**Background**

A plant that winds gas cylinders moves them between curing rack and winding machine by crane, one at a time. It needs a six-axis floor-mounted industrial arm, with its gripper and supply lines, that picks up five standing cylinders together and hands them over level. We build handling machines and will make 400 a year.

**Goals**

- Carry 270 kg at the tool flange, gripper included.
- Reach 2,700 mm from the upright axis to the wrist centre.
- Turn the first three axes at 90°/s or more and the last three at 100°/s or more.
- Reach every side of the cell by either way round; roll the tool at least 300° each way.
- Repeat a position within ±0.1 mm.
- Take cylinders 200 to 1,350 mm long, standing up to 2 mm too high or low.

**Constraints**

- Cylinders: 284 mm diameter, 18 kg, 480 mm apart. Each has a shaft with a 25 mm waist, 108.5 mm long, above it and a 36 mm boss below.
- Tool flange to ISO 9409-1-160.
- The existing cabinet supplies 600 V to three motors at 22 A (55 A peak) and three at 7.6 A (19 A peak), 24 V, and air at 6 bar.
- Nothing may drop or sink when power or air fails.
- Resin dust and washing down: IP65.
- At most 1,600 kg complete and loaded. A fork truck with 160 x 60 mm tines must be able to move it.
- Works cost below €65,000.
- We have no gear grinder and no furnace for light-alloy heat treatment.

The designer's answer:

## What 270 kg does at full reach

The payload weighs 2.65 kN. With the arm stretched, the flange is 2.59 m ahead of the shoulder, so the load alone asks 6.9 kN m of axis 2. Forearm and wrist add about 4.5 kN m (285 kg at 1.6 m, estimated) and the link arm 0.8 kN m. Together that is 12.2 kN m.

The cabinet's currents lead to two motor sizes: three main motors of 36 N m and three wrist motors of 11 N m. All run at about 4,500 rpm, so the speeds fix the ratios. Two sizes instead of six also serve the cost limit.

| Axis | Total ratio | Speed, °/s | Rated / peak, kN m |
|---|---|---|---|
| A1 | 256 | 105 | 7.8 / 19.5 |
| A2 | 267 | 101 | 8.2 / 20.4 |
| A3 | 252 | 107 | 7.7 / 19.3 |
| A4 | 222 | 122 | 2.1 / 5.1 |
| A5 | 240 | 113 | 2.2 / 5.5 |
| A6 | 154 | 175 | 1.4 / 3.5 |

The torques are motor torque x ratio x 0.85. A3 needs 3.8 kN m for the payload at 1.44 m and about 1.3 for the forearm, which fits. A1 carries no weight; its peak brings an estimated 7.7 kJ of moving arm to speed in 0.43 s. A2 falls short by a third.

## Helping the shoulder

A higher ratio would give A2 its 12.2 kN m, but at 68°/s. A coil spring with the force we need has to store 14 kJ, which is about 75 kg of wire at 700 MPa. A gas-loaded hydraulic cylinder does it with two 0.9 l accumulators.

The bore is 63 mm and the rod 36 mm, so 2,099 mm² pull the rod in. At 180 bar that is 37.8 kN on a lever of 198 mm, or 7.5 kN m with the link arm at its lowest. A2 keeps 4.7 kN m. A disc bursts at 300 bar; the barrel, 77 mm outside and 65 mm at its mouth, then sees 179 MPa in S355.

## One link arm, beside the column

A fork round the forearm would need a second bearing at each joint, lined up with the first. Instead the link arm stands on the right, and at shoulder and elbow the reducer's own pair of main bearings carries the joint. The forearm comes back to the middle, so the wrist lies in the plane of the upright axis.

We can't grind gears, so all six reducers are bought cycloidal units. Their bolts hold by friction: A2's case has 20 M12 x 50 kN x 0.15 x 0.192 m = 29 kN m, against a peak of 20.4.

## More than a full turn at the foot

Reaching every side by either way round means ±185°. A fixed stop can't allow 370°, so the column's lug pushes a sliding stop along a slot in the base. A crash buffer folds by 42 mm at 150 kN, takes 6.3 kJ, and is then renewed; the brake takes the rest.

A motor on the first axis would force the cables round the outside. It stands 160 mm beside the axis and drives through a spur pair, which leaves a 90 mm lined passage in the centre. Below it and inside it, 1.4 m of harness takes up the twist. The pair's 0.1 mm of backlash lies ahead of a 59:1 reducer: 0.1 / 130 / 59 x 2,936 mm is 0.04 mm at the flange.

## Driving three axes through a slim wrist

Three 125 mm motors stacked on the forearm's rear face need 375 mm; the face is about 360 high. Two sit there, and the sixth axis's motor sits inside the forearm, behind the wrist. Two tubes of 30 x 24 mm, 853 mm long, bring the rear motors' torque forward. They whirl at about 6,500 rpm; a solid 30 mm bar would at 5,000, too near the motors' 4,500.

Spur pairs bring both onto the forearm's axis, where the three drives run one inside the other. The outer one turns the fourth axis. Mitre gears turn the middle one into the fifth axis and the inner one, by three spur gears along the wrist's side, into the sixth. The neck's twelve M12 hold 4.7 kN m, less than A4's peak, so four 8 mm dowels back them up.

## Castings, turned parts and sheet

Base, column, link arm and neck are sand-cast ductile iron. Hollow, curved bodies at 400 a year cost less cast than welded from many plates. Cores need ways out, so the column's motor window, its open top and its tail window also carry the core prints. The column's wall is 18 mm and the link arm's 15. The base has two fork slots of 198 x 78 mm.

The forearm and the moving wrist housing are cast in A356, since iron at the same wall would weigh 2.6 times as much beyond the elbow. The foundry supplies them hardened. Our own gears are hobbed in 16MnCr5 and case-hardened; their flanks are ground outside, because the first pair runs at 14 m/s. Shafts and pins are turned, sheet covers and brackets laser-cut and bent where they need it.

## A gripper that holds without air

Each station closes by spring in the shaft's waist, and air only opens it. Upright, the shaft's collar rests on the jaws; turned level, the gripper's 600 N keep them shut against about half the cylinder's 177 N. Ramps 3 mm high on the jaws draw in a shaft that stands off its height. A fixed cradle would suit one length only, so five floating pads ride on a beam that a rodless air cylinder moves by 1,350 mm and a sprung brake holds. The frame is welded steel tube; its seats are machined after welding.

## Feeding hose to a rolling tool

A tool that rolls by 350° winds its hose round the wrist. A slack loop long enough for that would catch on the cell. On the forearm the hose runs in a U round a sheave whose slider travels 370 mm, which pays out 740 mm. Two springs of 0.111 N/mm pull it back with 35 to 76 N each. As the hose has two legs, that is also its own pull.

Motor and data cables plug into a box at the base's rear, and pass through the first axis; those for the forearm climb inside the link arm.

## Building and servicing it

The column goes onto the base with its reducer and is screwed from below. Link arm, counterbalance and forearm follow. The wrist is built on a bench, where its mitre gears are shimmed, and goes on with twelve long M10. The sixth motor is plugged through a hand hole in the forearm's side. Gauge cartridges at the joints set the zero positions.

## Check against the brief

- **270 kg:** to be tested. By estimate the motors suffice, but the wrist reducers, 205 to 240 mm across, must carry more than is common at that size. That is the price of a slim wrist. Their maker must confirm these loads, or the wrist needs larger units and grows wider. The loaded gripper, about 250 kg with its centre 520 mm off the last axis, takes up to 1.28 of A6's 1.43 kN m, so it must be accelerated gently. Its centre is at most 0.79 m from the wrist centre, which asks up to 1.9 kN m of A4 and A5, 6.2 of A3 and, after the counterbalance, about 6 of A2. A4 has only 2.1, so the gripper's mass and centre have to be worked out exactly.
- **Reach:** missed by 4 mm. The lengths add up to 2,701 mm, but A2 stops 5° above level, which leaves 2,696. A link arm 5 mm longer would give 2,701, but in the pose drawn A5 can already swing the gripper's lower cross beam into the shoulder, as far as A2's case bolts, and the longer arm would bring the beam's path another 3 mm nearer to A2's axis. Its length has to be settled together with A5's limit.
- **Speeds:** met for each axis alone, 101°/s or more. The wrist drives are coupled, so their motors share speed when axes move together.
- **Every side:** met, ±185°. **Tool roll:** to be tested. The drive gives ±350°, if the controller keeps A4 + A6 within that sum, but the hose's way round the wrist is untried. Fully wound, it bends on about 80 mm, which shortens its life; a wider guide round the wrist must be designed.
- **Repeatability:** to be tested, once the play of all six drives is summed; A1's gear pair alone gives 0.04 mm.
- **Cylinders:** met, from 173 to about 1,470 mm long, and 3 mm high or low.
- **Flange and cabinet:** met, with eleven M10 on a 160 mm circle and a 100 mm pilot; three motors take 22 A (55 A peak) and three 7.6 A (19 A peak), the rest 24 V and air at 6 bar.
- **Loss of power or air:** met. A2's brake holds 60 N m x 267 = 16 kN m, enough even without the counterbalance. A3's holds 15, A4's 4.0, A5's 4.3 and A6's 2.8 kN m, each at least twice its load. Springs keep the jaws shut and the lift braked.
- **IP65:** to be tested. With a bare hatch and hand hole, the forearm's inside would rely on the motors' own seals. Both have a gasket of 1 mm rubber in a gap of 0.8 mm, which squeezes it by a fifth. The hatch's cable grommet is filled with soft sealing compound, pressed in between the wires, and the faces of the rear motors and the wrist take sealant.
- **Mass:** to be tested; 1,440 kg is an estimate, without the column's thicker walls. **Fork truck:** met, with slots of 198 x 78 mm for tines of 160 x 60.
- **Cost:** not costed, so the €65,000 are not shown to be kept. Two motor sizes, castings and no encoders on the outputs serve it.

Other weak spots: the buffers of A2 and A3 stop only a slow overrun, and A4 to A6 have none, so these axes rely on software limits and brakes. A2 and A3 need crash buffers that stop them at full speed and load; their size has to be worked out, without taking travel from A2 or letting the counterbalance's piston strike its gland. The gripper's frame meets the forearm, or in some poses the shoulder, before A5 reaches its ends. A safety-rated limit in the controller must stop A5 short of that at any roll and in any pose of A2 and A3; its angles have to be worked out. Another must keep A4 + A6 within 350°, as an overrun could tear the hose. The column is estimated at up to 270 MPa, against a yield of 320, when two axes brake at full reach; this needs a strain test. That is a margin of 1.2; thicker walls must bring it to 1.5, and their mass and fatigue life have to be worked out. Small shrink voids may remain in the column's deck and the forearm's motor wall. We therefore order both castings with chills at these spots and have them X-rayed there; the first ones must show that the chills suffice.

Open points, none of them in the model below yet:

- **Before release:** wrist reducers, crash buffers, A5's limit, column walls, sound castings, link arm length, hose guide, limit on A4 + A6, gripper's mass and centre, play of the drives, works cost.

design.py (build123d, millimetres) builds the pieces and their assembly, and ends with product, the parts list, where each made piece names the folder of its shop programs. Part 1 of 6:

FILE: design.py
"""Six-axis heavy-payload arm (270 kg, 2700 mm reach) with its hose package and a five-station gripper.

Each link is drawn in its own frame: x ahead or along the link, y to the robot's left, z up.
"""
import functools
import math
from bisect import bisect
from collections import namedtuple
from itertools import accumulate

from build123d import *


# ---------------------------------------------------------------- axes
A2_OUT, A2_UP = 350, 675
LINK_LENGTH = 1150
ARM_LENGTH, ARM_DROP = 1200, 41
FLANGE_OUT = 240
POSE = {"A1": 0, "A2": -123, "A3": 104.5, "A4": 0, "A5": 27, "A6": 0}
LIMITS = {"A1": (-185, 185), "A2": (-140, -5), "A3": (-120, 155), "A4": (-350, 350), "A5": (-122.5, 122.5), "A6": (-350, 350)}
SPEED = {"A1": 105, "A2": 101, "A3": 107, "A4": 122, "A5": 113, "A6": 175}

# ---------------------------------------------------------------- shop standards
STOCK, DRAFT, LEAD_IN, CORE_FLATS = 3, 2, 0.5, 24
SLIP, SMALL_SEAT, SEAT, PRESS = 0.04, 0.01, 0.014, 0.03
BACKLASH = 0.05  # off each spur gear; they run at up to 14 m/s, so their flanks are ground after hardening
SLIDING = 0.012  # of a bearing's standing ring (H6, g5); its turning ring is tight by SMALL_SEAT (k5, M6), which takes 9 um of a C3 bearing's 11 to 28
SHIM, WAVE_ROOM, BONDED_T = 1, 1.5, 1.5  # a shim pack as drawn, the room of a wave washer, a bonded seal
TURNED_PLAY = 0.08  # of a large pilot in a turned seat; the seats in the castings are H7
CORD, CORD_ROOM, GASKET_T, GASKET_ROOM = 3, 2.4, 1, 0.8  # O-rings and gaskets are squeezed by a fifth
RIVET_NUT_D = 7  # M5, wherever a wall is too thin to tap
BEND = 1.5  # inside radius of a bend, in sheet thicknesses
KEY = {19: (6, 6, 3.5), 32: (10, 8, 5)}  # DIN 6885, shaft: width, height, depth in the shaft
SPLINE_MODULE, SPLINE_RUN_OUT, SPLINE_PLAY = 0.5, 5.5, 0.03  # involute splines, cut with the gear hob's 20 degrees
PITCH = {3: 0.5, 4: 0.7, 5: 0.8, 6: 1, 8: 1.25, 10: 1.5, 12: 1.75, 16: 2, 18: 2.5, 20: 2.5, 24: 3}
CLEAR = {3: 3.4, 4: 4.5, 5: 5.5, 6: 6.6, 8: 9, 10: 11, 12: 13.5, 16: 17.5, 20: 22, 24: 26}
HEAD = {3: 5.5, 4: 7, 5: 8.5, 6: 10, 8: 13, 10: 16, 12: 18, 16: 24}
SOCKET = {3: 2.5, 4: 3, 5: 4, 6: 5, 8: 6, 10: 8, 12: 10, 16: 14}


# ================================================================ sculpted bodies
def halves(x, low, high, right, left, n_right, n_left, mid, slope):
    """Points on each half of an outline across X, and the way it starts. n: 2 an ellipse, 6 nearly square.
    Both halves lean in from the parting at y = mid."""
    centre, half = (low + high) / 2, (high - low) / 2
    for wide, power in ((right - mid, n_right), (left - mid, n_left)):
        lean = min(slope * abs(wide), 0.6 * half)
        turns = [k * math.pi / 400 for k in range(401)]
        rise = [abs(math.sin(t)) ** (2 / power) if 0 < k < 400 else 0 for k, t in enumerate(turns)]
        yield [Vector(x, mid + wide * r, centre + (half - lean * r) * math.copysign(abs(math.cos(t)) ** (2 / power), math.cos(t)))
               for t, r in zip(turns, rise)], wide, lean


def section(*row):
    """The outline as two splines, whose points lie closer in the corners."""
    edges = []
    for fine, wide, lean in halves(*row):
        steps = [b - a for a, b in zip(fine, fine[1:])]
        weight = sum(step.length for step in steps) / 20
        run = [0, *accumulate(b.length + weight * math.radians(a.get_angle(c)) for a, b, c in zip(steps[:1] + steps, steps, steps[1:] + steps[-1:]))]
        spots = [(bisect(run, s := run[-1] * k / 12) - 1, s) for k in range(1, 12)]
        points = [fine[0], *(fine[i] + (fine[i + 1] - fine[i]) * ((s - run[i]) / (run[i + 1] - run[i])) for i, s in spots), fine[-1]]
        pace = min(run[-1] / 12, 1.5 * (points[1] - points[0]).length - 0.5 * (points[2] - points[1]).length)
        ways = [Vector(0, way * wide, -lean).normalized() * pace for way in (1, -1)]
        edges.append(Edge.make_spline(points, ways, parameters=list(range(13)), scale=False))
    return Wire(edges)


def core_section(*row):
    """The corners of the same outline in flats, as the core box is cut"""
    points = [(point.Y, point.Z) for fine, *_ in halves(*row) for point in fine]
    flats = [(u, v, max(u * y + v * z for y, z in points)) for u, v in ring(2, CORE_FLATS)]
    return [(row[0], (h * t - k * v) / (u * t - s * v), (u * k - s * h) / (u * t - s * v)) for (u, v, h), (s, t, k) in zip(flats, flats[1:] + flats[:1])]


def barrel_end(row, depth, mid):
    """Rows that close an end as a barrel about y."""
    x, low, high, right, left, *fullness = row
    centre, rows = (low + high) / 2, []
    for f in (0.12, 0.2, 0.3, 0.4, 0.5, 0.6, 0.7, 0.8, 0.87, 0.93, 0.97, 0.99, 1):
        narrow = 1 - (1 - f) ** 4 * 1.3
        rows.append((x + depth * (1 - math.sqrt(1 - f * f)), centre + (low - centre) * f, centre + (high - centre) * f,
                     mid + (right - mid) * narrow, mid + (left - mid) * narrow, *fullness))
    return rows


def even(rows, count):
    """Rows at even steps, on curves that pass through the given ones without overshooting."""
    steps = [math.hypot(b[0] - a[0], max(abs(v - u) for u, v in zip(a[1:5], b[1:5]))) for a, b in zip(rows, rows[1:])]
    rates = [[(v - u) / h for u, v in zip(a, b)] for a, b, h in zip(rows, rows[1:], steps)]
    slopes = [rates[0], *([2 * p * q / (p + q) if p * q > 0 else 0 for p, q in zip(a, b)] for a, b in zip(rates, rates[1:])), rates[-1]]
    out = []
    for i in range(count):
        s, k = i * sum(steps) / (count - 1), 0
        while k < len(steps) - 1 and s > steps[k]:
            s, k = s - steps[k], k + 1
        t, h = s / steps[k], steps[k]
        out.append([(1 + 2 * t) * (1 - t) ** 2 * a + t * (1 - t) ** 2 * h * p + t * t * (3 - 2 * t) * b + t * t * (t - 1) * h * q
                    for a, b, p, q in zip(rows[k], rows[k + 1], slopes[k], slopes[k + 1])])
    return out


def sculpt(rows, wall=0, start=0, end=0, mid=0, count=30):
    """A smooth solid through rows (x, low, high, right, left, n right, n left); with a wall, the room inside it.
    start, end: the depth of a barrel that closes that end."""
    def around(some, k):
        return some[max(k - 1, 0)], some[min(k + 1, len(some) - 1)]

    def steep(some, k, i):
        a, b = around(some, k)
        return math.hypot(1, (b[i] - a[i]) / (b[0] - a[0]))

    rows = [(r[0], *(r[i] + wall * steep(rows, k, i) * (1 if i % 2 else -1) for i in range(1, 5)), *r[5:]) for k, r in enumerate(rows)]
    if start:
        rows = barrel_end((rows[0][0] + wall, *rows[0][1:]), start - wall, mid) + rows[1:]
    if end:
        rows = rows[:-1] + barrel_end((rows[-1][0] - wall, *rows[-1][1:]), wall - end, mid)[::-1]
    rows = even(rows, count)
    lean = math.tan(math.radians(1.5))
    rows = [(*r, mid, lean * min(max(steep(rows, k, 1), steep(rows, k, 2)), 4)) for k, r in enumerate(rows)]
    if not wall:
        return Solid.make_loft([section(*row) for row in rows])
    hoops = [core_section(*row) for row in rows]
    flats = [(a[k - 1], a[k], b[k], b[k - 1]) for a, b in zip(hoops, hoops[1:]) for k in range(CORE_FLATS)]
    return Solid(Shell([Face(Wire.make_polygon(corners)) for corners in (hoops[0], *flats, hoops[-1])]))


# ================================================================ planes, patterns and plain bodies
def facing(way, level, u=0, v=0):
    """The plane at that level whose normal points that way; (u, v) are the other two coordinates of its origin, in the order x, y, z."""
    k, origin = "XYZ".index(way[1]), [u, v]
    origin.insert(k, level)
    normal = [(i == k) * (1 if way[0] == "+" else -1) for i in range(3)]
    return Plane(tuple(origin), x_dir=(0, 1, 0) if k == 0 else (1, 0, 0), z_dir=tuple(normal))


def at(way, level, u=0, v=0):
    return facing(way, level, u, v).location


def up(z):
    return Pos(0, 0, z)


def turned(angle):
    return Rot(0, 0, angle)


def polar(radius, angle, centre=(0, 0)):
    return centre[0] + radius * math.cos(math.radians(angle)), centre[1] + radius * math.sin(math.radians(angle))


def ring(diameter, count, first=0, centre=(0, 0)):
    return [polar(diameter / 2, first + 360 * k / count, centre) for k in range(count)]


def grid(us, vs):
    return [(u, v) for u in us for v in vs]


def rect(u0, u1, v0, v1):
    return [(u0, v0), (u1, v0), (u1, v1), (u0, v1)]


def both_sides(half):
    """An outline that is symmetric about its first axis."""
    return [*half, *((u, -v) for u, v in half[::-1] if v)]


def inset(corners, by):
    """The same outline with each side moved inward."""
    turn = math.copysign(1, sum(a[0] * b[1] - a[1] * b[0] for a, b in zip(corners, corners[1:] + corners[:1])))
    moved = []
    for a, b, c in zip(corners[-1:] + corners[:-1], corners, corners[1:] + corners[:1]):
        one, two = (Vector(p[1] - q[1], q[0] - p[0]).normalized() * turn for p, q in ((a, b), (b, c)))
        shift = (one + two) * (by / (1 + one.dot(two)))
        moved.append((b[0] + shift.X, b[1] + shift.Y))
    return moved


def outline(axis, level, corners, radius=0):
    """A closed wire across an axis: a polygon with round corners, or with radius None a spline through the points."""
    points = [facing("+" + axis, level, *corner).origin for corner in corners]
    if radius is None:
        return Wire([Edge.make_spline(points, periodic=True, parameters=list(range(len(points) + 1)))])
    if not radius:
        return Wire.make_polygon(points)
    arcs = []
    radii = radius if isinstance(radius, list) else [radius] * len(points)
    for a, b, c, radius in zip(points[-1:] + points[:-1], points, points[1:] + points[:1], radii):
        back, ahead = (a - b).normalized(), (c - b).normalized()
        half = math.acos(back.dot(ahead)) / 2
        leg, crown = radius / math.tan(half), radius / math.sin(half) - radius
        arcs.append((b + back * leg, b + (back + ahead).normalized() * crown, b + ahead * leg))
    return Wire([edge for arc, after in zip(arcs, arcs[1:] + arcs[:1])
                 for edge in (Edge.make_three_point_arc(*arc), Edge.make_line(arc[2], after[0]))])


def prism(axis, start, end, corners, radius=0):
    return Solid.extrude(Face(outline(axis, start, corners, radius)), facing("+" + axis, 0).z_dir * (end - start))


def drafted(axis, parting, ends, corners, radius=0, draft=DRAFT):
    """A pad that is widest at the parting and narrows toward its end, or both its ends."""
    levels = sorted({parting, *(ends if isinstance(ends, tuple) else (ends,))})
    lean = math.tan(math.radians(draft))
    return Solid.make_loft([outline(axis, level, inset(corners, abs(level - parting) * lean), radius) for level in levels], ruled=True)


def sector(centre, inner, outer, start, end):
    middle = (start + end) / 2
    return [polar(r, a, centre) for r, a in ((inner, start), (outer, start), (outer, middle), (outer, end), (inner, end), (inner, middle))]


def half_section(profile, radius=0):
    """The sketch of a round piece from (r, z) corners; radius rounds those off the axis."""
    with BuildSketch(Plane.XZ) as half:
        Polygon(*profile, align=None)
        if radius:
            fillet([v for v in half.vertices() if v.X > 0.01], radius)
    return half.sketch


def plate(corners, radius=0, holes=(), level=0):
    """The sketch of a flat piece; holes: (diameter, places)."""
    with BuildSketch(Plane.XY.offset(level)) as flat:
        add(Face(outline("Z", 0, corners, radius)))
        for diameter, spots in holes:
            with Locations(*spots):
                Circle(diameter / 2, mode=Mode.SUBTRACT)
    return flat.sketch


def revolved(place, profile, radius=0):
    return place * Solid.revolve(half_section(profile, radius).face(), 360, Axis.Z)


def rod(place, diameter, length):
    return place * Solid.make_cylinder(diameter / 2, length)


def boss(place, diameter, length, edge=3):
    """A cast boss along the pull, of that diameter at its top, with draft and a round edge."""
    cone = Solid.make_cone(diameter / 2 + length * math.tan(math.radians(DRAFT)), diameter / 2, length)
    return place * (cone.fillet(edge, cone.edges().sort_by(Axis.Z)[-1:]) if edge else cone)


def gabled(place, pull, start, end, reach):
    """The room between two faces that lie along the pull: each rises from reach away to a ridge in the parting, for draft."""
    axis, drawn = place.z_axis.direction, facing("+" + pull, 0).z_dir
    side, rise = axis.cross(drawn) * 300, reach * math.tan(math.radians(1.15))
    corners = [(start, reach), (start - rise, 0), (start, -reach), (end, -reach), (end + rise, 0), (end, reach)]
    return Solid.extrude(Face(Wire.make_polygon([place.position + axis * u + drawn * v - side for u, v in corners])), side * 2)


def stub(place, pull, diameter, length):
    """A cast boss or core print whose axis lies in the parting."""
    return (rod(place, diameter, length + 20) & gabled(place, pull, -5, length, diameter / 2 + 2)).solid()


def stepped(start, outside, inside=None, edge=LEAD_IN):
    """(r, z) corners of a turned piece from its steps (diameter, up to z), with the outer corners chamfered."""
    def side(steps):
        return [(d / 2, z) for (d, to), since in zip(steps, [start, *(to for _, to in steps)]) for z in (since, to)]

    corners, profile = side(outside) + side(inside or [(0, outside[-1][1])])[::-1], []
    for a, b, c in zip(corners[-1:] + corners[:-1], corners, corners[1:] + corners[:1]):
        back, ahead = Vector(*a) - Vector(*b), Vector(*c) - Vector(*b)
        if edge and b[0] and ahead.cross(back).Z > 0 and min(back.length, ahead.length) > 1.5 * edge:
            profile += [(b[0] + v.X * edge / v.length, b[1] + v.Y * edge / v.length) for v in (back, ahead)]
        else:
            profile.append(b)
    return profile


def sleeve(outer, bore, start, end, edge=LEAD_IN):
    return stepped(start, [(outer, end)], [(bore, end)], edge)


def leg_plane(a, b, thickness, angle, sheet=Plane.XY):
    """The underside of a leg bent up from the edge a-b of a sheet that lies left of that edge, and the bend's axis."""
    start, end = (sheet.from_local_coords(p) for p in (a, b))
    centre = sheet.z_dir * (thickness * (1 + BEND) if angle > 0 else -thickness * BEND)
    hinge = Axis(end + centre, (start - end) * angle)
    turn = lambda v: v.rotate(Axis((0, 0, 0), hinge.direction), abs(angle))
    return Plane(end + centre - turn(centre), x_dir=start - end, z_dir=turn(sheet.z_dir)), hinge


def bend(a, b, thickness, angle, leg, sheet=Plane.XY, holes=()):
    """Adds a bend and its leg (a length, or corners: along the edge from b, and outward) to the part that is being built."""
    plane, hinge = leg_plane(a, b, thickness, angle, sheet)
    edge = Face(Wire.make_polygon([sheet.from_local_coords(p) for p in (a, b, (*b, thickness), (*a, thickness))]))
    flat = plate(leg if isinstance(leg, list) else rect(0, math.dist(a, b), 0, leg), holes=holes)
    add([Solid.revolve(edge, abs(angle), hinge), Solid.extrude(plane * flat.face(), plane.z_dir * thickness)])
    return plane


def tooth_angle(module, teeth, radius, backlash=BACKLASH):
    """Half the angle that an involute tooth of 20 degrees covers at a radius."""
    base, pressure = module * teeth / 2 * math.cos(math.radians(20)), math.radians(20)
    roll = math.acos(min(base / radius, 1))
    return math.degrees((math.pi * module / 2 - backlash) / (module * teeth) + math.tan(pressure) - pressure - math.tan(roll) + roll)


def spur_teeth(module, teeth, level):
    """The outline of a spur gear with a tooth on +x; its tips reach past the blank."""
    pitch = module * teeth / 2
    root, tip = pitch - 1.25 * module, pitch + 1.1 * module
    foot, edges = max(root, pitch * math.cos(math.radians(20))), []
    for k in range(teeth):
        def point(radius, side, tooth=k):
            return (*polar(radius, 360 * tooth / teeth + side * tooth_angle(module, teeth, radius)), level)
        edges += [Edge.make_spline([Vector(point(foot + (tip - foot) * f, side)) for f in (0, 0.2, 0.55, 1)]) for side in (-1, 1)]
        edges += [Edge.make_line(point(root, side), point(foot, side)) for side in (-1, 1) if foot > root]
        edges += [Edge.make_three_point_arc(point(tip, -1), point(tip, 0), point(tip, 1)), Edge.make_line(point(root, 1), point(root, -1, k + 1))]
    return Wire(edges)


def keyway(bore, start, end):
    """The keyway of a hub, on +x (DIN 6885)."""
    width, high, sunk = KEY[bore]
    return prism("Z", start, end, rect(0, bore / 2 + high - sunk + 0.3, -width / 2, width / 2))


Splined = namedtuple("Splined", "d start end")


def spline_teeth(d):
    return round(d / SPLINE_MODULE) - 2


def spline_bore(d):
    """The bore of a hub before it is broached."""
    return d - 4 * SPLINE_MODULE


def spline_outline(d, play=0, tips=0.1):
    """The corners of a spline with a tooth on +x; play: how much thicker its teeth are than the shaft's; tips."""
    teeth, pitch = spline_teeth(d), d / 2 - SPLINE_MODULE
    flank = [(r, tooth_angle(SPLINE_MODULE, teeth, r, -play)) for r in (pitch - 1.25 * SPLINE_MODULE, pitch, (d + tips) / 2)]
    return [polar(r, 360 * k / teeth + side * angle) for k in range(teeth) for side in (-1, 1) for r, angle in flank[::-side]]


def broached(spline, tips=0.1):
    return prism("Z", spline.start, spline.end, spline_outline(spline.d, SPLINE_PLAY, tips))


def run_outs(profile, splines):
    """The grooves (root diameter, from, to) in which the hob runs out, wherever a spline ends short of its shaft's end."""
    ends = (min(z for _, z in profile), max(z for _, z in profile))
    return [(d - 4.6 * SPLINE_MODULE, *sorted((z, z + way * SPLINE_RUN_OUT))) for d, start, end in splines for z, way in ((start, -1), (end, 1)) if z not in ends]


def grooves(*rings):
    """Cuts outside grooves (root diameter, from, to) into the part that is being built."""
    add([revolved(Pos(), sleeve(root + 12, root, start, end, 0)) for root, start, end in rings], mode=Mode.SUBTRACT)


def cut_splines(profile, splines):
    """Cuts splines into the shaft that is being built."""
    grooves(*run_outs(profile, splines))
    for d, start, end in splines:
        gaps = Face(Wire.make_circle(d / 2 + 1, Plane.XY.offset(start - 1)), [outline("Z", start - 1, spline_outline(d))])
        add(Solid.extrude(gaps, (0, 0, end - start + 2)), mode=Mode.SUBTRACT)


def key_outline(shaft, start, end):
    width = KEY[shaft][0]
    return rect(-width / 2, width / 2, start, end), width / 2 - 0.01


# ================================================================ machined features
# way: where the tool comes from, or the place of a hole that is drilled in a jig; level: the face that it enters;
# spots: places on that face; size: a diameter, or (corners, radius); cored: what is open already
Cut = namedtuple("Cut", "name kind way level spots size depth cored pitch", defaults=(0, 0))
ORIGIN = [(0, 0)]


def mouths(cut, lift=0):
    """The place of each hole of a feature, with z out of the metal."""
    return [(at(cut.way, cut.level, *spot) if isinstance(cut.way, str) else cut.way) * Pos(0, 0, lift) for spot in cut.spots]


def cutters(cut):
    """What one feature takes away. Kinds: face and spot (down to the level, from depth above it), pocket, seat (a bore that fits),
    groove (in a bore), drill, ream, sink (flat-bottomed), tap (blind) and nut (tapped through)."""
    if isinstance(cut.size, tuple):
        end = cut.level + cut.depth * (1 if cut.way[0] == "+" else -1) * (1 if cut.kind == "face" else -1)
        return [prism(cut.way[1], cut.level, end, [(u + du, v + dv) for u, v in cut.size[0]], cut.size[1]) for du, dv in cut.spots]
    if cut.kind in ("face", "spot"):
        return [rod(place, cut.size, cut.depth) for place in mouths(cut)]
    r, deep, point = cut.size / 2, -cut.depth, math.tan(math.radians(31 if cut.name == "mastering notch" else 20))
    profile = [(r, 0), (r, deep), (0, deep - r * point * (cut.kind == "drill"))]
    if cut.kind == "seat":
        profile = [(r + LEAD_IN, 0), (r, -LEAD_IN), (r, deep), (0, deep)]
    if cut.kind in ("tap", "ream"):
        pitch = cut.pitch or PITCH.get(cut.size)
        core, floor = (r - pitch / 2, deep - 2 * pitch) if cut.kind == "tap" else (r - 0.1, deep - 1)
        profile = [(r, 0), (r, deep), (core, deep), (core, floor), (0, floor - core * point)]
    tool = Solid.revolve(Face(Wire.make_polygon([(x, 0, z) for x, z in [(0, 0), *profile]])), 360, Axis.Z)
    return [place * tool for place in mouths(cut)]


def machine(cuts):
    """Takes the features out of the part that is being built."""
    if cuts:
        add([tool for cut in cuts for tool in cutters(cut)], mode=Mode.SUBTRACT)


def counterbored(name, way, level, spots, screw, sunk, through):
    return [Cut(name, "drill", way, level, spots, CLEAR[screw], through), Cut(name + " heads", "sink", way, level, spots, HEAD[screw] + 2, sunk)]


def sealed_seat(name, way, level, spots, spigot, length, cored=0):
    """The seat of a bought unit's spigot, with room for an O-ring under it."""
    return Cut(name, "seat", way, level, spots, spigot, length + CORD_ROOM, cored)


def key_seat(shaft, start, end):
    return Cut("keyway", "pocket", "+X", shaft / 2, ORIGIN, key_outline(shaft, start, end), KEY[shaft][2])


def oil_hole(place, depth):
    """The hole of a taper plug (DIN 906), which seals in its thread; a deep one goes on as a plain bore."""
    if depth <= 22:
        return [Cut("oil plug", "nut", place, 0, ORIGIN, 16, depth, 0, 1.5)]
    return [Cut("oil way", "drill", place, 0, ORIGIN, 12, depth), Cut("oil plug", "tap", place, 0, ORIGIN, 16, 12, 0, 1.5)]


# Mastering: the dial gauge pushes the pin of a cartridge on one link onto the next link, where it drops into a notch.
# The notches lie under the pins with A2 at -120 degrees and the other axes at 0
GAUGE_REACH, HOLDER_T, HOLDER_HALF, HOLDER_HIGH, GAUGE_LEVEL, HOLDER_SCREWS, A2_MASTERED = 22, 18, 17, 40, 30, grid([0], [-11, 11]), -120


def holder_place(face, track, angle):
    """The place of a gauge holder on a face across a joint's axis, beside a round track of that diameter."""
    return face * turned(angle) * Pos(track / 2 + GAUGE_REACH - HOLDER_T / 2, 0)


def holder_screws(place):
    return [Cut("holder screws", "tap", place * Pos(*spot), 0, ORIGIN, 5, 12) for spot in HOLDER_SCREWS]


def notch(place):
    return Cut("mastering notch", "drill", place, 0, ORIGIN, 4, 0.3)


def holes(cuts, name, lift=0):
    """The places of what goes into the features of that name."""
    return [place for cut in cuts if cut.name == name for place in mouths(cut, lift)]


def key_places(cuts):
    return [Pos(cut.level - cut.depth, 0, cut.size[0][0][1]) for cut in cuts if cut.name == "keyway"]


# ================================================================ sizes of the arm
# ---------------------------------------------------------------- motors (IEC flanges: pilot 180 on 215, pilot 110 on 130)
Motor = namedtuple("Motor", "square corner pilot circle screw flange body cap cap_square shaft shaft_length")
MAIN_MOTOR = Motor(186, 244, 180, 215, 12, 18, 212, 272, 140, 32, 58)
WRIST_MOTOR = Motor(125, 156, 110, 130, 8, 12, 180, 228, 100, 19, 40)
PILOT_LENGTH, ROTOR_SHARE = 4, 0.7  # the rotor of a ten-pole motor, as a share of its stator
PILOT_SEAT = PILOT_LENGTH + CORD_ROOM

# ---------------------------------------------------------------- reducers: z = 0 is the case's flange face, the output face lies at z = height
Reducer = namedtuple("Reducer", "outer thick bolts screw sunk spigot spigot_length carrier height pilot out_bolts out_screw bore ratio")
REDUCERS = {
    "A1": Reducer(488, 80, ring(452, 18, 10), 16, 0, 420, 6, 400, 126, 200, ring(310, 16, 11.25), 16, 182, 59),
    "A2": Reducer(420, 90, ring(384, 20, 9), 12, 0, 356, 6, 340, 110, 200, ring(290, 16, 11.25), 16, 52, 267),
    "A3": Reducer(330, 74, ring(300, 24, 7.5), 12, 0, 276, 6, 260, 90, 130, ring(190, 18, 10), 16, 52, 252),
    "A4": Reducer(240, 77, ring(218, 12, 15), 10, 1, 190, 4, 176, 85, 0, ring(140, 18, 5), 10, 42, 74),
    "A5": Reducer(236, 22, ring(210, 20, 9), 8, 9, 184, 33, 150, 34, 60, ring(116, 16, 11.25), 12, 42, 80),
    "A6": Reducer(205, 24, ring(184, 16), 8, 10, 164, 30, 148, 38, 0, ring(122, 16, 11.25), 10, 42, 154),
}
R1, R2, R3, R4, R5, R6 = REDUCERS.values()
# The reducers' bolts are of class 12.9, tightened to 24 kN (M8), 38 (M10), 50 (M12) and 100 (M16). With a friction of 0.15 they hold, in kN m,
# at the case and at the carrier, against the drive's peak: A1 61 and 37 (19.5), A2 29 and 35 (20.4), A3 27 and 25.7 (19.3),
# A4 7.5 and 7.2 (5.1), A5 7.6 and 7.0 (5.5), A6 5.3 and 5.6 (3.5)
BOLT_CLASS = "12.9"
STUD = 12
BUFFER = (42, 30, STUD)  # diameter, length, stud
# At full speed and reach the first axis has 7.7 kJ with its rotor. On an overrun one crash buffer folds by 42 mm at 150 kN, which takes 6.3 kJ,
# and the brake takes 2.2 on the same way. The buffer is then renewed
CRASH_BUFFER = (60, 60, 11)

# ---------------------------------------------------------------- base
PLATE_T = 25
PLATE_OUTLINE = both_sides([(610, 105), (565, 152), (470, 152), (400, 100)])
ANCHORS = [(535, -112), (572, 0), (535, 112)]
BASE_HALF, FOOT_T, BASE_TOP, BASE_PARTING, BASE_WALL, BASE_ROOF = 415, 32, 224, 12, 13, 190
FOOT_BOLTS, FOOT_PIN, CORNERS = [polar(461, -8), polar(461, 8)], 457, (45, 135, 225, 315)
BASE_BOLTS = [tuple(Vector(*bolt).rotate(Axis.Z, corner))[:2] for corner in CORNERS for bolt in FOOT_BOLTS]
BASE_OUTLINE = both_sides([(392, 120), (BASE_HALF, 215), (BASE_HALF, 305), (305, BASE_HALF), (-305, BASE_HALF), (-BASE_HALF, 305)])
FOOT_PAD = [(408, 225), (408, 301), (301, 408), (225, 408), (225, 345), (345, 225)]
BASE_CONE = [(0, 20), (378, 20), (376, 34), (350, 44), (312, 92), (256, 176), (236, 194), (206, 203), (203, BASE_TOP + STOCK), (0, BASE_TOP + STOCK)]
BASE_HOLLOW = [(0, -40), (340, -40), (343, BASE_PARTING), (340, 32), (300, 84), (245, 166), (226, 183), (190, 187), (0, 187)]
# A fork pocket's hump: its outer and its inner corner at the foot, the lean of its flanks and of its side, and its roof (y, z)
WING_FOOT, WING_CORNERS, WING_LEAN, WING_ROOF = 26, [(218, 412), (335, 120)], (0.8, 0.025), [(420, 162), (400, 180), (130, 205)]
FORK_SLOT, FORK_ROUND, WING_ROOM_TOP = rect(196, 394, 90, 168), 20, 140
RECESS_HALF, RECESS_FLOOR, RECESS_BACK = 112, 95, 207  # in the front of the cone
TOWER_FRONT, TOWER_BACK, TOWER_HALF, TOWER_TOP = -326, -385, 165, 304
LID_SCREWS, BOX_SCREWS, BASE_EARTH = grid([-356], [-135, -45, 45, 135]), grid([-124, 124], [90, 260]), (0, 284)
A1_CASE_FACE = BASE_TOP + R1.height
CABLE_BORE = 120
STOP_X, STOP_Z, STOP_TRAVEL, STOP_AT, LID_T = -288, 258, 128, 56, 10
TUNNEL_TOP, STOP_WEB = 210, 24
GROOVE_END, GROOVE_FLOOR = STOP_TRAVEL + STOP_WEB / 2, TUNNEL_TOP - 12
TUNNEL, BULKHEAD_X, BULKHEAD_T = rect(-112, 112, 52, 184), -338, 12
DRAIN_R, DRAIN_Z, DRAIN_MOUTH = 76, 205, RECESS_BACK + 1  # A1's oil leaves through the reducer's carrier and the base's roof
PAN_D, PAN_T, GLIDE_T, PAN_SCREWS = 740, 2, 1, grid([-352, 352], [-70, 70])
BOX_LOW, BOX_HIGH, BOX_TOP_DEPTH, BOX_LOW_DEPTH, BOX_T = 42, 312, 80, 188, 3

# ---------------------------------------------------------------- rotating column
A2_AT = (A2_OUT, A2_UP)
COLUMN_WALL = 18
COLUMN_ROWS = [(-520, 526, 680, -160, 72, 7, 3.6), (-350, 452, 672, -162, 140, 7, 3.8), (-240, 392, 674, -162, 182, 7, 3.6),
               (-100, 360, 696, -162, 220, 7, 3.4), (30, 358, 732, -152, 236, 7, 3.3), (130, 358, 808, -84, 230, 7, 3.1),
               (250, 374, 872, -72, 200, 7, 3), (350, 410, 894, -72, 166, 7, 3.2), (568, 458, 882, -72, 142, 7, 3.5)]
COLUMN_ENDS = dict(start=72, end=150)
DOME = [(0, A1_CASE_FACE - 12), (244, A1_CASE_FACE - 12), (244, 392), (240, 409), (228, 428), (206, 447), (176, 462), (120, 474), (0, 480)]
DOME_HOLLOW = [(0, 390), (227, 390), (226, 407), (216, 421), (197, 436), (171, 449), (118, 461), (0, 467)]
WINDOW = [(532, 675), (497, 794), (394, 853), (280, 837), (186, 745), (150, 624), (191, 526), (307, 490), (430, 512), (507, 582)]
WINDOW_ROUND = 6
TAIL_WINDOW = [(-24, 626), (-352, 610), (-340, 556), (-150, 456)]
TOP_OPENING = [(78, 0), (62, 96), (-70, 122), (-284, 118), (-335, 0), (-322, -126), (34, -130)]
A1_MODULE, A1_TEETH = 2.5, (24, 104)
A1_MOTOR_AT, A1_MOTOR_FACE = (-A1_MODULE * sum(A1_TEETH) / 2, 0), 480
GEAR_ROOF, DECK_TOP = 386, 406
A2_MOTOR_FACE, A2_CARRIER_FACE = -45, -80
PIVOT_AT, PIVOT_FACE, BALANCER_Y = (-448, 604), -222, -255
A2_STOP_R, A2_STOP_Y, A2_STOP_ANGLES = 243, -162, (239.5, 265.5)
TAIL_PAD, TAIL_CLAMP_AT, TAIL_CLAMP_FACE, CABLE_HOLE_AT = 520, (-428, 618), 98, (-318, 540)
TAIL_SCREWS, BRACKET_SCREWS = grid([-491], [-104, -50, 4]), [(-36, -100), (2, -100)]
RING_PADS = [((350, 0), 902), ((-460, 0), 688)]
SKIRT_LUG, FLANK_SCREWS, FLANK_FACE = rect(-186, -132, 360, 404), grid([52, 85], [580]), 231
A2_GAUGE_ANGLE, A2_GAUGE_FACE = 147, -86
A2_HOLDER = holder_place(at("-Y", A2_GAUGE_FACE, *A2_AT), R2.outer, A2_GAUGE_ANGLE)
A2_HOLDER_AT = (A2_HOLDER.position.X, A2_HOLDER.position.Z)

# ---------------------------------------------------------------- link arm (z points to the rear when it is upright)
LINK_FACE, LINK_MID, LINK_WALL = A2_CARRIER_FACE - R2.height, BALANCER_Y, 15
LINK_ROWS = [(-216, -216, 216, -346, -196, 4, 7), (120, -205, 194, -352, -195, 4, 7), (235, -184, 168, -350, -193, 4, 7),
             (395, -157, 141, -342, -191, 4, 7), (610, -136, 123, -334, -190, 4, 7), (795, -131, 123, -328, -190, 4, 7),
             (955, -142, 136, -322, -193, 4, 7), (1324, -174, 174, -312, -196, 4, 7)]
LINK_SHAPE = dict(start=216, end=174, mid=LINK_MID, count=36)
LUG_AT, LUG_D, LUG_FACE, CLEVIS_GAP = (0, 205), 116, -318, 40
PIN_STEP_D, PIN_CIRCLE, CHEEK_PAD_AT = 48, 66, 19  # a pad on the far cheek is faced through the near cheek's larger bore
CLEVIS = [(-200, 105), (-20, 148), (38, 156), (62, 192), (160, 252), (150, 340), (-200, 340)]
HUB_BACK, ELBOW_BACK, ELBOW_POCKET = -224, -218, 250
ELBOW_NOTCH = both_sides([(LINK_LENGTH - 50, 108), (LINK_LENGTH - 142, 42)])  # where the harness comes up into the pocket
MOUTH = [(-270, 140), (-62, 140), (25, 112), (84, 25), (76, -100), (10, -185), (-110, -262), (-270, -262)]
LINK_CLAMPS, LINK_CLAMP_FACE, CORE_VENT = [(430, 60), (860, 45)], -352, (752, -5)
A3_STOP_R, A3_STOP_Y, LINK_STOP_ANGLES, ARM_STOP_ANGLE = 212, -152, (150.5, 175), 19.5
ARM_STOP_FACE, A3_GAUGE_R = A3_STOP_Y - 26, 190
A3_GAUGE_X, A3_GAUGE_FACE = LINK_LENGTH + A3_GAUGE_R, ARM_STOP_FACE - GAUGE_REACH

# ---------------------------------------------------------------- forearm
ARM_REAR, ARM_FRONT, ARM_WALL = -195, 764, 14
ARM_ROWS = [(ARM_REAR - 8, -211, 152, -84, 88, 7, 7), (0, -200, 168, -90, 94, 6, 6), (150, -187, 138, -98, 102, 5, 5),
            (300, -172, 102, -108, 110, 3.6, 3.6), (450, -162, 84, -117, 117, 2.5, 2.5), (580, -160, 78, -120, 120, 2.05, 2.05),
            (ARM_FRONT + 8, -162, 80, -121, 121, 2.05, 2.05)]
A4_AT = (0, -ARM_DROP)
A3_MOTOR_FACE, A3_MOTOR_TURN, A3_CASE_FACE = 62, -17, LINK_FACE + R3.height
WRIST_MODULE, WRIST_TEETH = 2, (21, 63)
SHAFT_OFFSET = WRIST_MODULE * sum(WRIST_TEETH) / 2
REAR_MOTORS = [(0, -ARM_DROP + SHAFT_OFFSET), (0, -ARM_DROP - SHAFT_OFFSET)]
ARM_BORE = 202
ARM_PADS, PAD_SCREWS_Y, PAD_TOP = (-168, 210), (-44, 22), 174
HATCH, HATCH_TOP = both_sides([(320, 0), (324, 42), (468, 42), (472, 0)]), 108
HATCH_SCREWS = grid([306, 486], [-44, 44])
# Behind the loop guard a hand hole leads to the A6 motor's plugs
HAND_HOLE_AT, HAND_HOLE_FACE, HAND_COVER_T = (432, -ARM_DROP), 119, 2
HAND_HOLE, HAND_COVER, HAND_COVER_SCREWS = rect(-50, 50, -38, 38), rect(-56, 56, -54, 54), grid([-44, 44], [-46, 46])

# ---------------------------------------------------------------- wrist gear head (z along the forearm, from its front face)
MOTOR_PLATE_T, LANTERN, HOUSING_END, CHAMBER_END, THRUST_AT = 20, 64, 85, 68, 4
PINIONS = [(0, SHAFT_OFFSET), (0, -SHAFT_OFFSET)]
HEAD_DOWELS, HEAD_SCREWS = [(-86, 0), (86, 0)], [(-110, 0), (110, 0)]
A5_MESH, A4_MESH = (25, 41), (48, 64)

# ---------------------------------------------------------------- wrist (origin at the wrist centre)
NECK_REAR, NECK_BOLTS, CARTRIDGE_D, NECK_PLUG_X = -207, ring(104, 12), 70, -171
# The neck's twelve M12 hold 4.7 kN m by friction. Its four dowels alone bear the fourth axis's peak, with 22 of their 37 kN each
NECK_DOWELS, NECK_DOWEL_D, NECK_DOWEL_DEPTH = ring(116, 4, 45), 8, 15
NECK_ROWS = [(NECK_REAR - 8, -68, 68, -72, 72, 2.2, 2.2), (-150, -56, 56, -64, 66, 2.6, 2.6), (-95, -50, 50, -60, 64, 3, 3), (-30, -50, 50, -58, 62, 3, 3)]
BARREL_RIGHT, A5_CASE_FACE = -68, 88
CHEEK_FACE = A5_CASE_FACE + R5.height
BARREL = [(0, -78), (56, -78), (70, -63), (70, 26), (78, 36), (112, 44), (120, 53), (120, 100), (0, 100)]
SIDE_TEETH, CROSS_SLEEVE_D = 28, 45
SIDE_PITCH = WRIST_MODULE * SIDE_TEETH
OVAL, OVAL_RADII = both_sides([(164, 0), (162, 50), (10, 86), (-93, 62), (-95, 0)]), [60, 36, 200, 62, 60, 62, 200, 36]
COVER_SCREWS, COVER_T = both_sides([(144, 36), (75, 57), (0, 68), (-72, 41)]), 13
RIGHT_COVER_FACE, CHEEK_T, GEAR_FLOOR = -128, 20, -98
A6_CASE_FACE = 176
CHEEK_HALF = 96
CHEEK_OUTLINE, CHEEK_RADII = both_sides([(A6_CASE_FACE, CHEEK_HALF), (118, CHEEK_HALF), (-120, 150)]), [6, 200, 119, 119, 200, 6]
CHEEK_PAD = [(123.5, 56), (150, 26), (A6_CASE_FACE + 4, 26), (A6_CASE_FACE + 4, CHEEK_FACE + 4), (123.5, CHEEK_FACE + 4)]
# Eight M12 carry 3 kN m of the fifth axis from the cheek into the housing by friction. At its peak of 5.5 kN m
# each dowel takes 25 kN, which is 41 MPa on its seat
CHEEK_BOLTS, CHEEK_DOWELS, DOWEL_D, DOWEL_DEPTH = grid([139, 162], [-81, -12, 12, 81]), grid([149], [-57, 57]), 20, 31
SLEEVE_FLANGE_D, SLEEVE_FLANGE_AT, SLEEVE_SCREWS = 66, 88, ring(54, 4, 45)
IDLER_PILOT_D, IDLER_PILOT_LENGTH, SUPPORT_AT = 20, 5, 84
A5_GAUGE_AT, A6_GAUGE_ANGLE, FLANGE_D, RING_D = (0, 100), -18, 200, 198
A1_HOLDER, A4_HOLDER = holder_place(up(LID_T), R1.outer, 180), holder_place(up(R4.thick), RING_D, 180)
A6_HOLDER = holder_place(at("+X", A6_CASE_FACE), FLANGE_D, A6_GAUGE_ANGLE)
TOOL_CIRCLE, TOOL_PILOT = ring(160, 12, 90), 100  # ISO 9409-1-160: the dowel first, then eleven M10


# ================================================================ castings
def motor_bolts(motor, centre=(0, 0), turn=0):
    return ring(motor.circle, 4, 45 + turn, centre)


def wings(wall=0):
    """The two fork-lift pockets on the sides of the base; with a wall, the hollow in them."""
    def section(z, rise, less=0):
        (half, side), (root, inner) = ((x - rise * WING_LEAN[0], y - rise * WING_LEAN[1]) for x, y in WING_CORNERS)
        return outline("Z", z, inset(both_sides([(root, inner), (half, side), (-half, side), (-root, inner)]), wall + less), 8 + wall)

    if wall:
        return Solid.make_loft([section(-38, 0, 2), section(BASE_PARTING, 0), section(WING_ROOM_TOP, WING_ROOM_TOP - WING_FOOT)], ruled=True)
    roof = [(420, 0), *WING_ROOF, *((-y, z) for y, z in WING_ROOF[::-1]), (-420, 0)]
    return (Solid.make_loft([section(WING_FOOT, 0), section(BASE_TOP, BASE_TOP - WING_FOOT)], ruled=True) & prism("X", -400, 400, roof)).solid()


def fork_slots(wall=0, reach=335):
    return [prism("X", -reach, reach, inset([(side * y, z) for y, z in FORK_SLOT], -wall), FORK_ROUND + wall) for side in (1, -1)]


def front_recess(wall=0):
    corners = inset(rect(RECESS_BACK, BASE_HALF, -RECESS_HALF, RECESS_HALF), -wall)
    return drafted("Z", BASE_TOP + 2 * STOCK, RECESS_FLOOR - wall, corners, 8 + wall, draft=1.2)


def cable_way():
    return prism("X", TOWER_BACK - 40, -150, TUNNEL, 20)


@functools.cache
def base_skin():
    with BuildPart() as skin:
        add(drafted("Z", BASE_PARTING, FOOT_T + 1, BASE_OUTLINE, 45, draft=5))
        add([drafted("Z", BASE_PARTING, -STOCK, FOOT_PAD, 30, draft=5).rotate(Axis.Z, turn) for turn in (0, 90, 180, 270)])
        revolve(half_section(BASE_CONE), Axis.Z)
        add(wings())
        add(drafted("Z", 20, TOWER_TOP + STOCK, rect(TOWER_BACK - 8, TOWER_FRONT + 5, -TOWER_HALF - 5, TOWER_HALF + 5), 10, draft=1.2))
        add(drafted("Z", 20, TUNNEL_TOP, rect(-350, -165, -TOWER_HALF + 24, TOWER_HALF - 24), 20))
        add(drafted("Z", 24, TUNNEL_TOP, rect(-335, -262, -GROOVE_END - 27, GROOVE_END + 27), 12, draft=1.2))  # it backs the ends of the stop's groove
        add(drafted("Z", 180, BASE_TOP - STOCK, rect(190, RECESS_BACK + 10, -17, 17), 6))  # the drain's boss
        add(front_recess(), mode=Mode.SUBTRACT)
        add(prism("X", TOWER_BACK, TOWER_BACK - 9, rect(-185, 185, BOX_LOW - 4, 325)), mode=Mode.SUBTRACT)
    return skin.part


@functools.cache
def base_room():
    with BuildPart() as room:
        revolve(half_section(BASE_HOLLOW), Axis.Z)
        add(wings(BASE_WALL + 3))
        add([cable_way(), prism("X", -362, -339, rect(-146, 146, 40, 268), 20)])
        add([*fork_slots(BASE_WALL - 2, 420), front_recess(BASE_WALL)], mode=Mode.SUBTRACT)
        add(boss(Pos(0, 0, 180), CABLE_BORE - 12, 80, 0))
    return room.part


BASE_TOOLING = Cut("tooling holes", "drill", "+Z", FOOT_T + 2, grid([-385, 385], [-200, 200]), 9, FOOT_T)  # for the clamping screws

BASE_CUTS = [
    Cut("feet", "face", "-Z", 0, ring(895, 4, 45), (rect(-94, 94, -94, 94), 0), STOCK),
    Cut("reducer bolt heads", "spot", "-Z", BASE_ROOF, R1.out_bolts, 28, 6),
    Cut("cable clamp seat", "spot", "-Z", 187, [(-268, 0)], 40, 6),
    Cut("cable clamp", "tap", "-Z", 187, [(-268, 0)], 10, 14),
    Cut("pan screws", "tap", "-Z", BASE_PARTING, PAN_SCREWS, 6, 12),
    Cut("reducer face", "face", "+Z", BASE_TOP, ORIGIN, 410, STOCK),
    Cut("tower top", "face", "+Z", TOWER_TOP, ORIGIN, (rect(TOWER_BACK - 6, TOWER_FRONT + 4, -175, 175), 0), 2 * STOCK),
    sealed_seat("reducer pilot", "+Z", BASE_TOP, ORIGIN, R1.pilot, PILOT_LENGTH, 100),
    Cut("cable tube seat", "seat", "+Z", BASE_TOP - PILOT_SEAT, ORIGIN, CABLE_BORE, 32, 100),
    Cut("stop groove", "pocket", "+Z", TUNNEL_TOP + 1, [(STOP_X, 0)], (rect(-21, 11, -GROOVE_END, GROOVE_END), 5.5), TUNNEL_TOP + 1 - GROOVE_FLOOR),
    Cut("reducer bolts", "drill", "+Z", BASE_TOP, R1.out_bolts, CLEAR[16], 38),
    Cut("foot bolt seats", "spot", "+Z", FOOT_T, BASE_BOLTS, 48, 12),
    Cut("foot bolts", "sink", "+Z", FOOT_T, BASE_BOLTS, CLEAR[24], FOOT_T + 0.5),
    Cut("locating pins", "ream", "-Z", 0, ring(2 * FOOT_PIN, 2, 45), 20, FOOT_T + 2),
    Cut("lid screws", "tap", "+Z", TOWER_TOP, LID_SCREWS, 12, 24),
    Cut("connector box screws", "tap", "-X", TOWER_BACK, BOX_SCREWS, 8, 16),
    Cut("earth stud", "tap", "-X", TOWER_BACK, [BASE_EARTH], 8, 19),
    Cut("drain", "drill", "+Z", BASE_TOP - PILOT_SEAT, [(DRAIN_R, 0)], 10, BASE_TOP - PILOT_SEAT - DRAIN_Z),
    *oil_hole(at("+X", DRAIN_MOUTH, 0, DRAIN_Z), DRAIN_MOUTH - DRAIN_R + 6),
]


def make_base():
    with BuildPart() as base:
        add(base_skin())
        add(base_room(), mode=Mode.SUBTRACT)
        add(fork_slots(), mode=Mode.SUBTRACT)
        machine([*BASE_CUTS, BASE_TOOLING])
    return base.part


@functools.cache
def column_skin():
    with BuildPart() as skin:
        add(sculpt(COLUMN_ROWS, **COLUMN_ENDS))
        with BuildSketch(Plane.XZ):
            with BuildLine():
                Polyline(DOME[-1], *DOME[:3])
                Spline(*DOME[2:], tangents=[(0, 1), (-1, 0.04)])
            make_face()
        dome = revolve(axis=Axis.Z, mode=Mode.PRIVATE)
        add(dome & gabled(Pos(), "Y", A1_CASE_FACE - 0.9, 600, 246))
        add([boss(at("-Y", 0, *A2_AT), R2.carrier + 6, -A2_CARRIER_FACE + STOCK),
             boss(at("-Y", 0, *PIVOT_AT), 104, -PIVOT_FACE + STOCK),
             boss(at("-Y", 0, *A2_HOLDER_AT), 42, -A2_GAUGE_FACE + STOCK + 1),
             boss(at("+Y", 0, *TAIL_CLAMP_AT), 44, TAIL_CLAMP_FACE + STOCK),
             drafted("Y", 0, -184, sector(A2_AT, 212, 272, A2_STOP_ANGLES[0] - 0.7, A2_STOP_ANGLES[1] + 0.7), 6, draft=1.2),
             drafted("Y", 0, 205, SKIRT_LUG, 8, draft=1.2),
             drafted("Y", 0, (-128, 24), rect(-508, -466, TAIL_PAD - 6, 590), 5, draft=1.2),
             *(stub(Pos(*spot, top - 30), "Y", 54, 30 + STOCK) for spot, top in RING_PADS)])
        add(boss(at("+Y", PIVOT_FACE - 8, *PIVOT_AT), 40, 64, 6), mode=Mode.SUBTRACT)
    return skin.part


def column_openings():
    """The motor window, the tail window, the open top, the cable hole and the gear chamber; each goes on outside as a core print."""
    return [drafted("Y", 20, 275, WINDOW, None, draft=1.3), drafted("Y", 20, 262, TAIL_WINDOW, 12, draft=1.2),
            prism("Z", 600, 850, TOP_OPENING, 30) & prism("X", -400, 100, [(-200, 500), (200, 500), (200, 825), (0, 832), (-200, 825)]),
            boss(at("-Y", -100, *CABLE_HOLE_AT), 76, 100, 0),
            stub(at("-Z", GEAR_ROOF), "Y", R1.spigot - 18, 86)]


PINION_ROOM = [(0, 370), (38, 370), (38, 388), (66, 404), (72, 414), (72, 446), (38, 456), (38, 500), (0, 500)]


@functools.cache
def column_room():
    motor_x = A1_MOTOR_AT[0]
    with BuildPart() as room:
        add(sculpt(COLUMN_ROWS, COLUMN_WALL, **COLUMN_ENDS))
        add(revolved(turned(90), DOME_HOLLOW))
        add(prism("Z", DECK_TOP, 1000, rect(-600, 700, -300, 300)), mode=Mode.INTERSECT)
        add(column_openings()[:4])
        add([rod(at("-Y", A2_MOTOR_FACE + STOCK, *A2_AT), 326, 100), *(rod(Pos(*spot, top - 44), 46, 60) for spot, top in RING_PADS),
             rod(at("-Y", PIVOT_FACE + 104, *PIVOT_AT), 44, 60), rod(at("+Y", TAIL_CLAMP_FACE - 30, *TAIL_CLAMP_AT), 36, 60),
             prism("Y", -126, 22, rect(-530, -474, 500, TAIL_PAD + 36), 6),
             prism("Z", 300, A1_MOTOR_FACE - 4, rect(motor_x - 96, motor_x + 96, -98, 98), 20)], mode=Mode.SUBTRACT)
        add(prism("Z", 300, A1_MOTOR_FACE - 6, rect(motor_x + 70, 20, -118, -82), 12), mode=Mode.SUBTRACT)
        add([rod(Pos(*A1_MOTOR_AT, 460), MAIN_MOTOR.corner, 23) & prism("Z", 460, 483, rect(motor_x - 94, motor_x + 94, -95, 95)),
             *(rod(Pos(*spot, 460), 30, 23) for spot in BRACKET_SCREWS)], mode=Mode.SUBTRACT)
        add([column_openings()[4], rod(Pos(0, 0, 370), CABLE_BORE + 6, 44), revolved(Pos(*A1_MOTOR_AT), PINION_ROOM)])
    return room.part


COLUMN_CUTS = [
    Cut("foot", "face", "-Z", A1_CASE_FACE, ORIGIN, 492, 2 * STOCK, 390),
    sealed_seat("reducer pilot", "-Z", A1_CASE_FACE, ORIGIN, R1.spigot, R1.spigot_length, 396),
    Cut("seal face", "face", "-Z", GEAR_ROOF + 2, ORIGIN, 164, 3, 120),
    Cut("seal seat", "seat", "-Z", GEAR_ROOF + 2, ORIGIN, 150, 12, 120),
    Cut("A1 case bolts", "tap", "-Z", A1_CASE_FACE, R1.bolts, 16, 33),
    Cut("tail pad", "face", "-Z", TAIL_PAD, ORIGIN, (rect(-520, -456, -140, 36), 12), 7),
    Cut("tail bracket screws", "tap", "-Z", TAIL_PAD, TAIL_SCREWS, 10, 22),
    Cut("A2 reducer face", "face", "-Y", A2_CARRIER_FACE, [A2_AT], 352, STOCK),
    sealed_seat("A2 reducer pilot", "-Y", A2_CARRIER_FACE, [A2_AT], R2.pilot, PILOT_LENGTH),
    Cut("A2 shaft hole", "pocket", "-Y", A2_CARRIER_FACE + PILOT_SEAT, [A2_AT], 70, 33),
    Cut("pivot face", "face", "-Y", PIVOT_FACE, [PIVOT_AT], 110, STOCK),
    Cut("pivot seat", "seat", "-Y", PIVOT_FACE, [PIVOT_AT], 50, 60),
    Cut("pivot screw", "tap", "-Y", PIVOT_FACE + 60, [PIVOT_AT], 16, 32),
    Cut("gauge holder seat", "face", "-Y", A2_GAUGE_FACE, [A2_HOLDER_AT], 48, STOCK + 1),
    Cut("A2 motor face", "face", "+Y", A2_MOTOR_FACE, [A2_AT], 250, STOCK, 66),
    sealed_seat("A2 motor pilot", "+Y", A2_MOTOR_FACE, [A2_AT], MAIN_MOTOR.pilot, PILOT_LENGTH, 66),
    Cut("A2 motor screws", "tap", "+Y", A2_MOTOR_FACE, motor_bolts(MAIN_MOTOR, A2_AT), 12, 25),
    Cut("A2 carrier bolts", "drill", "-Y", A2_CARRIER_FACE, [(A2_OUT + u, A2_UP + v) for u, v in R2.out_bolts], CLEAR[16], 39),
    Cut("A2 carrier bolt heads", "spot", "+Y", A2_MOTOR_FACE, [(A2_OUT + u, A2_UP + v) for u, v in R2.out_bolts], 28, 4),
    Cut("hose clamp seat", "spot", "+Y", TAIL_CLAMP_FACE, [TAIL_CLAMP_AT], 48, 8),
    Cut("hose clamp", "tap", "+Y", TAIL_CLAMP_FACE, [TAIL_CLAMP_AT], 10, 15),
    Cut("flank screw seats", "spot", "+Y", FLANK_FACE, FLANK_SCREWS, 16, 6),
    Cut("flank screws", "nut", "+Y", FLANK_FACE, FLANK_SCREWS, 8, COLUMN_WALL + 1),
    Cut("A1 motor face", "face", "+Z", A1_MOTOR_FACE, [A1_MOTOR_AT], (rect(-97, 97, -97, 97), 27), 4),
    sealed_seat("A1 motor pilot", "+Z", A1_MOTOR_FACE, [A1_MOTOR_AT], MAIN_MOTOR.pilot, PILOT_LENGTH, 72),
    Cut("A1 motor screws", "tap", "+Z", A1_MOTOR_FACE, motor_bolts(MAIN_MOTOR, A1_MOTOR_AT), 12, 25),
    Cut("cable bracket seats", "spot", "+Z", A1_MOTOR_FACE, BRACKET_SCREWS, 32, 4),
    Cut("cable bracket screws", "tap", "+Z", A1_MOTOR_FACE, BRACKET_SCREWS, 12, 22),
    *(Cut("lifting ring seat", "face", "+Z", top, [spot], 60, 5) for spot, top in RING_PADS),
    *(Cut("lifting ring", "tap", "+Z", top, [spot], 16, 28) for spot, top in RING_PADS),
    *(cut for turn in (160, -60) for cut in oil_hole(turned(turn) * at("+X", 244, 0, 370), 46)),  # to fill, and for the level
    *holder_screws(A2_HOLDER),
]


def window_rim(casting):
    """The edge in which the motor window meets the skin."""
    return max((edge for edge in casting.edges() if edge.is_closed), key=lambda edge: edge.center(CenterOf.MASS).Y)


def make_column():
    with BuildPart() as column:
        add(column_skin())
        add(column_room(), mode=Mode.SUBTRACT)
        fillet(window_rim(column.part), WINDOW_ROUND)
        machine(COLUMN_CUTS)
    return column.part


@functools.cache
def link_skin():
    inward, elbow = LINK_FACE - LINK_MID + STOCK, (LINK_LENGTH, 0)
    horn = [(-2.4, 176), (-2.4, 270), (30, 268), (125, 186), (110, 150)]
    with BuildPart() as skin:
        add(sculpt(LINK_ROWS, **LINK_SHAPE))
        add([boss(at("+Y", LINK_MID), R2.outer - 6, inward), boss(at("+Y", LINK_MID, *elbow), R3.carrier + 10, inward)])
        add(revolved(at("-Y", LINK_MID, *LUG_AT), [(0, -62), (LUG_D / 2 - 2, -62), (LUG_D / 2, 0), (LUG_D / 2 - 3, 66), (0, 66)], 12))
        clear = revolved(at("+Y", LINK_FACE - 1), [(0, 0), (R2.outer / 2 + 4, 0), (R2.outer / 2 + 7, 80), (0, 80)])
        add([drafted("Y", LINK_MID, A2_STOP_Y + 24, [(x, side * z) for x, z in horn], 6, draft=1.5) - clear for side in (1, -1)])
        add([drafted("Y", LINK_MID, A3_STOP_Y + 26, sector(elbow, 182, 244, LINK_STOP_ANGLES[0] - 0.6, LINK_STOP_ANGLES[1] + 0.6), 10, draft=1.5),
             drafted("Y", LINK_MID, (-284, LINK_FACE - 1), both_sides([(1278, 48), (A3_GAUGE_X + 11, 17)]), 6, draft=1.5),
             *(boss(at("-Y", -290, *spot), 44, -290 - LINK_CLAMP_FACE + STOCK) for spot in LINK_CLAMPS)])
        add(boss(at("-Y", LINK_FACE + STOCK + 1), R2.spigot - 2 * STOCK - 1, 14), mode=Mode.SUBTRACT)
    return skin.part


def link_openings():
    """The cable mouth at the shoulder, the pocket at the elbow with its notch, and the gap for the rod eye; each goes on outside as a core print."""
    return [drafted("Y", LINK_MID, (HUB_BACK, -385), MOUTH, 50, draft=1.5), boss(at("-Y", ELBOW_BACK - STOCK, LINK_LENGTH, 0), ELBOW_POCKET - 4, 135, 0),
            drafted("Y", ELBOW_BACK - 8, ELBOW_BACK - 130, ELBOW_NOTCH, 20),
            drafted("Y", LINK_MID, (LINK_MID - CLEVIS_GAP / 2, LINK_MID + CLEVIS_GAP / 2), CLEVIS, 16)]


@functools.cache
def link_room():
    with BuildPart() as room:
        add(sculpt(LINK_ROWS, LINK_WALL, **LINK_SHAPE))
        plan = [(-20, HUB_BACK - 2), (215, HUB_BACK - 2), (300, -195), (940, -195), (1010, ELBOW_BACK - 6), (1075, ELBOW_BACK - 6), (1075, -400), (-20, -400)]
        add(prism("Z", -300, 300, plan), mode=Mode.INTERSECT)
        add([rod(at("-Y", -180, *LUG_AT), LUG_D + 36, 200), rod(at("-Y", -180, -20, -215), 150, 200)], mode=Mode.SUBTRACT)
        add(link_openings())
        add(boss(at("-Y", LINK_MID + CLEVIS_GAP / 2 + 1, *LUG_AT), PIN_STEP_D - 4, STOCK + 2, 0), mode=Mode.SUBTRACT)
    return room.part


ELBOW_BOLTS, ELBOW_CLAMP = [(LINK_LENGTH + u, v) for u, v in R3.out_bolts], [(LINK_LENGTH - 45, 0)]
LINK_OIL_PLUGS = {HUB_BACK + 2: [(-145, 0), (0, -145)], ELBOW_BACK: grid([LINK_LENGTH + 12], [-48, 48])}  # fill and drain of A2 and A3
LINK_TOOLING = [Cut("tooling holes", "drill", "+Y", A2_STOP_Y + 24, [(70, 217), (70, -217)], 9, 120),  # for the clamping screws
                Cut("tooling holes", "drill", "+Y", LINK_FACE - 1, [(1310, 0)], 9, 120)]
LINK_CUTS = [
    Cut("shoulder face", "face", "+Y", LINK_FACE, ORIGIN, R2.outer + 4, STOCK, 344),
    Cut("elbow face", "face", "+Y", LINK_FACE, [(LINK_LENGTH, 0)], R3.carrier + 16, STOCK),
    sealed_seat("shoulder pilot", "+Y", LINK_FACE, ORIGIN, R2.spigot, R2.spigot_length, 344),
    sealed_seat("elbow pilot", "+Y", LINK_FACE, [(LINK_LENGTH, 0)], R3.pilot, PILOT_LENGTH),
    Cut("A2 case bolts", "tap", "+Y", LINK_FACE, R2.bolts, 12, 23),
    Cut("A3 carrier bolts", "drill", "+Y", LINK_FACE, ELBOW_BOLTS, CLEAR[16], 32),
    Cut("core vent", "sink", "+Y", LINK_FACE + 1, [CORE_VENT], 42, 22),
    Cut("A3 carrier bolt heads", "spot", "-Y", ELBOW_BACK, ELBOW_BOLTS, 28, 4),
    Cut("lug face", "face", "-Y", LUG_FACE, [LUG_AT], 84, 24),
    Cut("pin seat", "seat", "-Y", LUG_FACE, [LUG_AT], 35, 112),
    Cut("pin step seat", "seat", "-Y", LUG_FACE, [LUG_AT], PIN_STEP_D, LINK_MID + CHEEK_PAD_AT - LUG_FACE, 35),
    Cut("pin screws", "tap", "-Y", LUG_FACE, ring(PIN_CIRCLE, 2, 0, LUG_AT), 8, 16),
    Cut("hose clamp seats", "spot", "-Y", LINK_CLAMP_FACE, LINK_CLAMPS, 48, 4),
    Cut("hose clamp", "tap", "-Y", LINK_CLAMP_FACE, LINK_CLAMPS, 10, 14),
    Cut("cable clamp seat", "spot", "-Y", HUB_BACK + 2, ORIGIN, 40, 3),
    Cut("cable clamp seat", "spot", "-Y", ELBOW_BACK, ELBOW_CLAMP, 40, 4),
    Cut("cable clamp", "tap", "-Y", HUB_BACK + 2, ORIGIN, 10, 14),
    Cut("cable clamp", "tap", "-Y", ELBOW_BACK, ELBOW_CLAMP, 10, 14),
    *(Cut("oil plug seats", "spot", "-Y", level, spots, 28, 4) for level, spots in LINK_OIL_PLUGS.items()),
    *(Cut("oil plug", "nut", "-Y", level, spots, 16, 23, 0, 1.5) for level, spots in LINK_OIL_PLUGS.items()),
    *(Cut("buffer", "tap", at("-X", -0.6, A2_STOP_Y, side * A2_STOP_R), 0, ORIGIN, 10, 15) for side in (1, -1)),
    Cut("gauge seat", "pocket", "-Y", -286, [(A3_GAUGE_X, 0)], (rect(-11, 32, -44, 44), 11), A3_GAUGE_FACE + 286),
    Cut("gauge", "nut", "-Y", A3_GAUGE_FACE, [(A3_GAUGE_X, 0)], 8, 9),
]


def make_link_arm():
    with BuildPart() as link:
        add(link_skin())
        add(link_room(), mode=Mode.SUBTRACT)
        machine(LINK_CUTS + LINK_TOOLING)
    return link.part
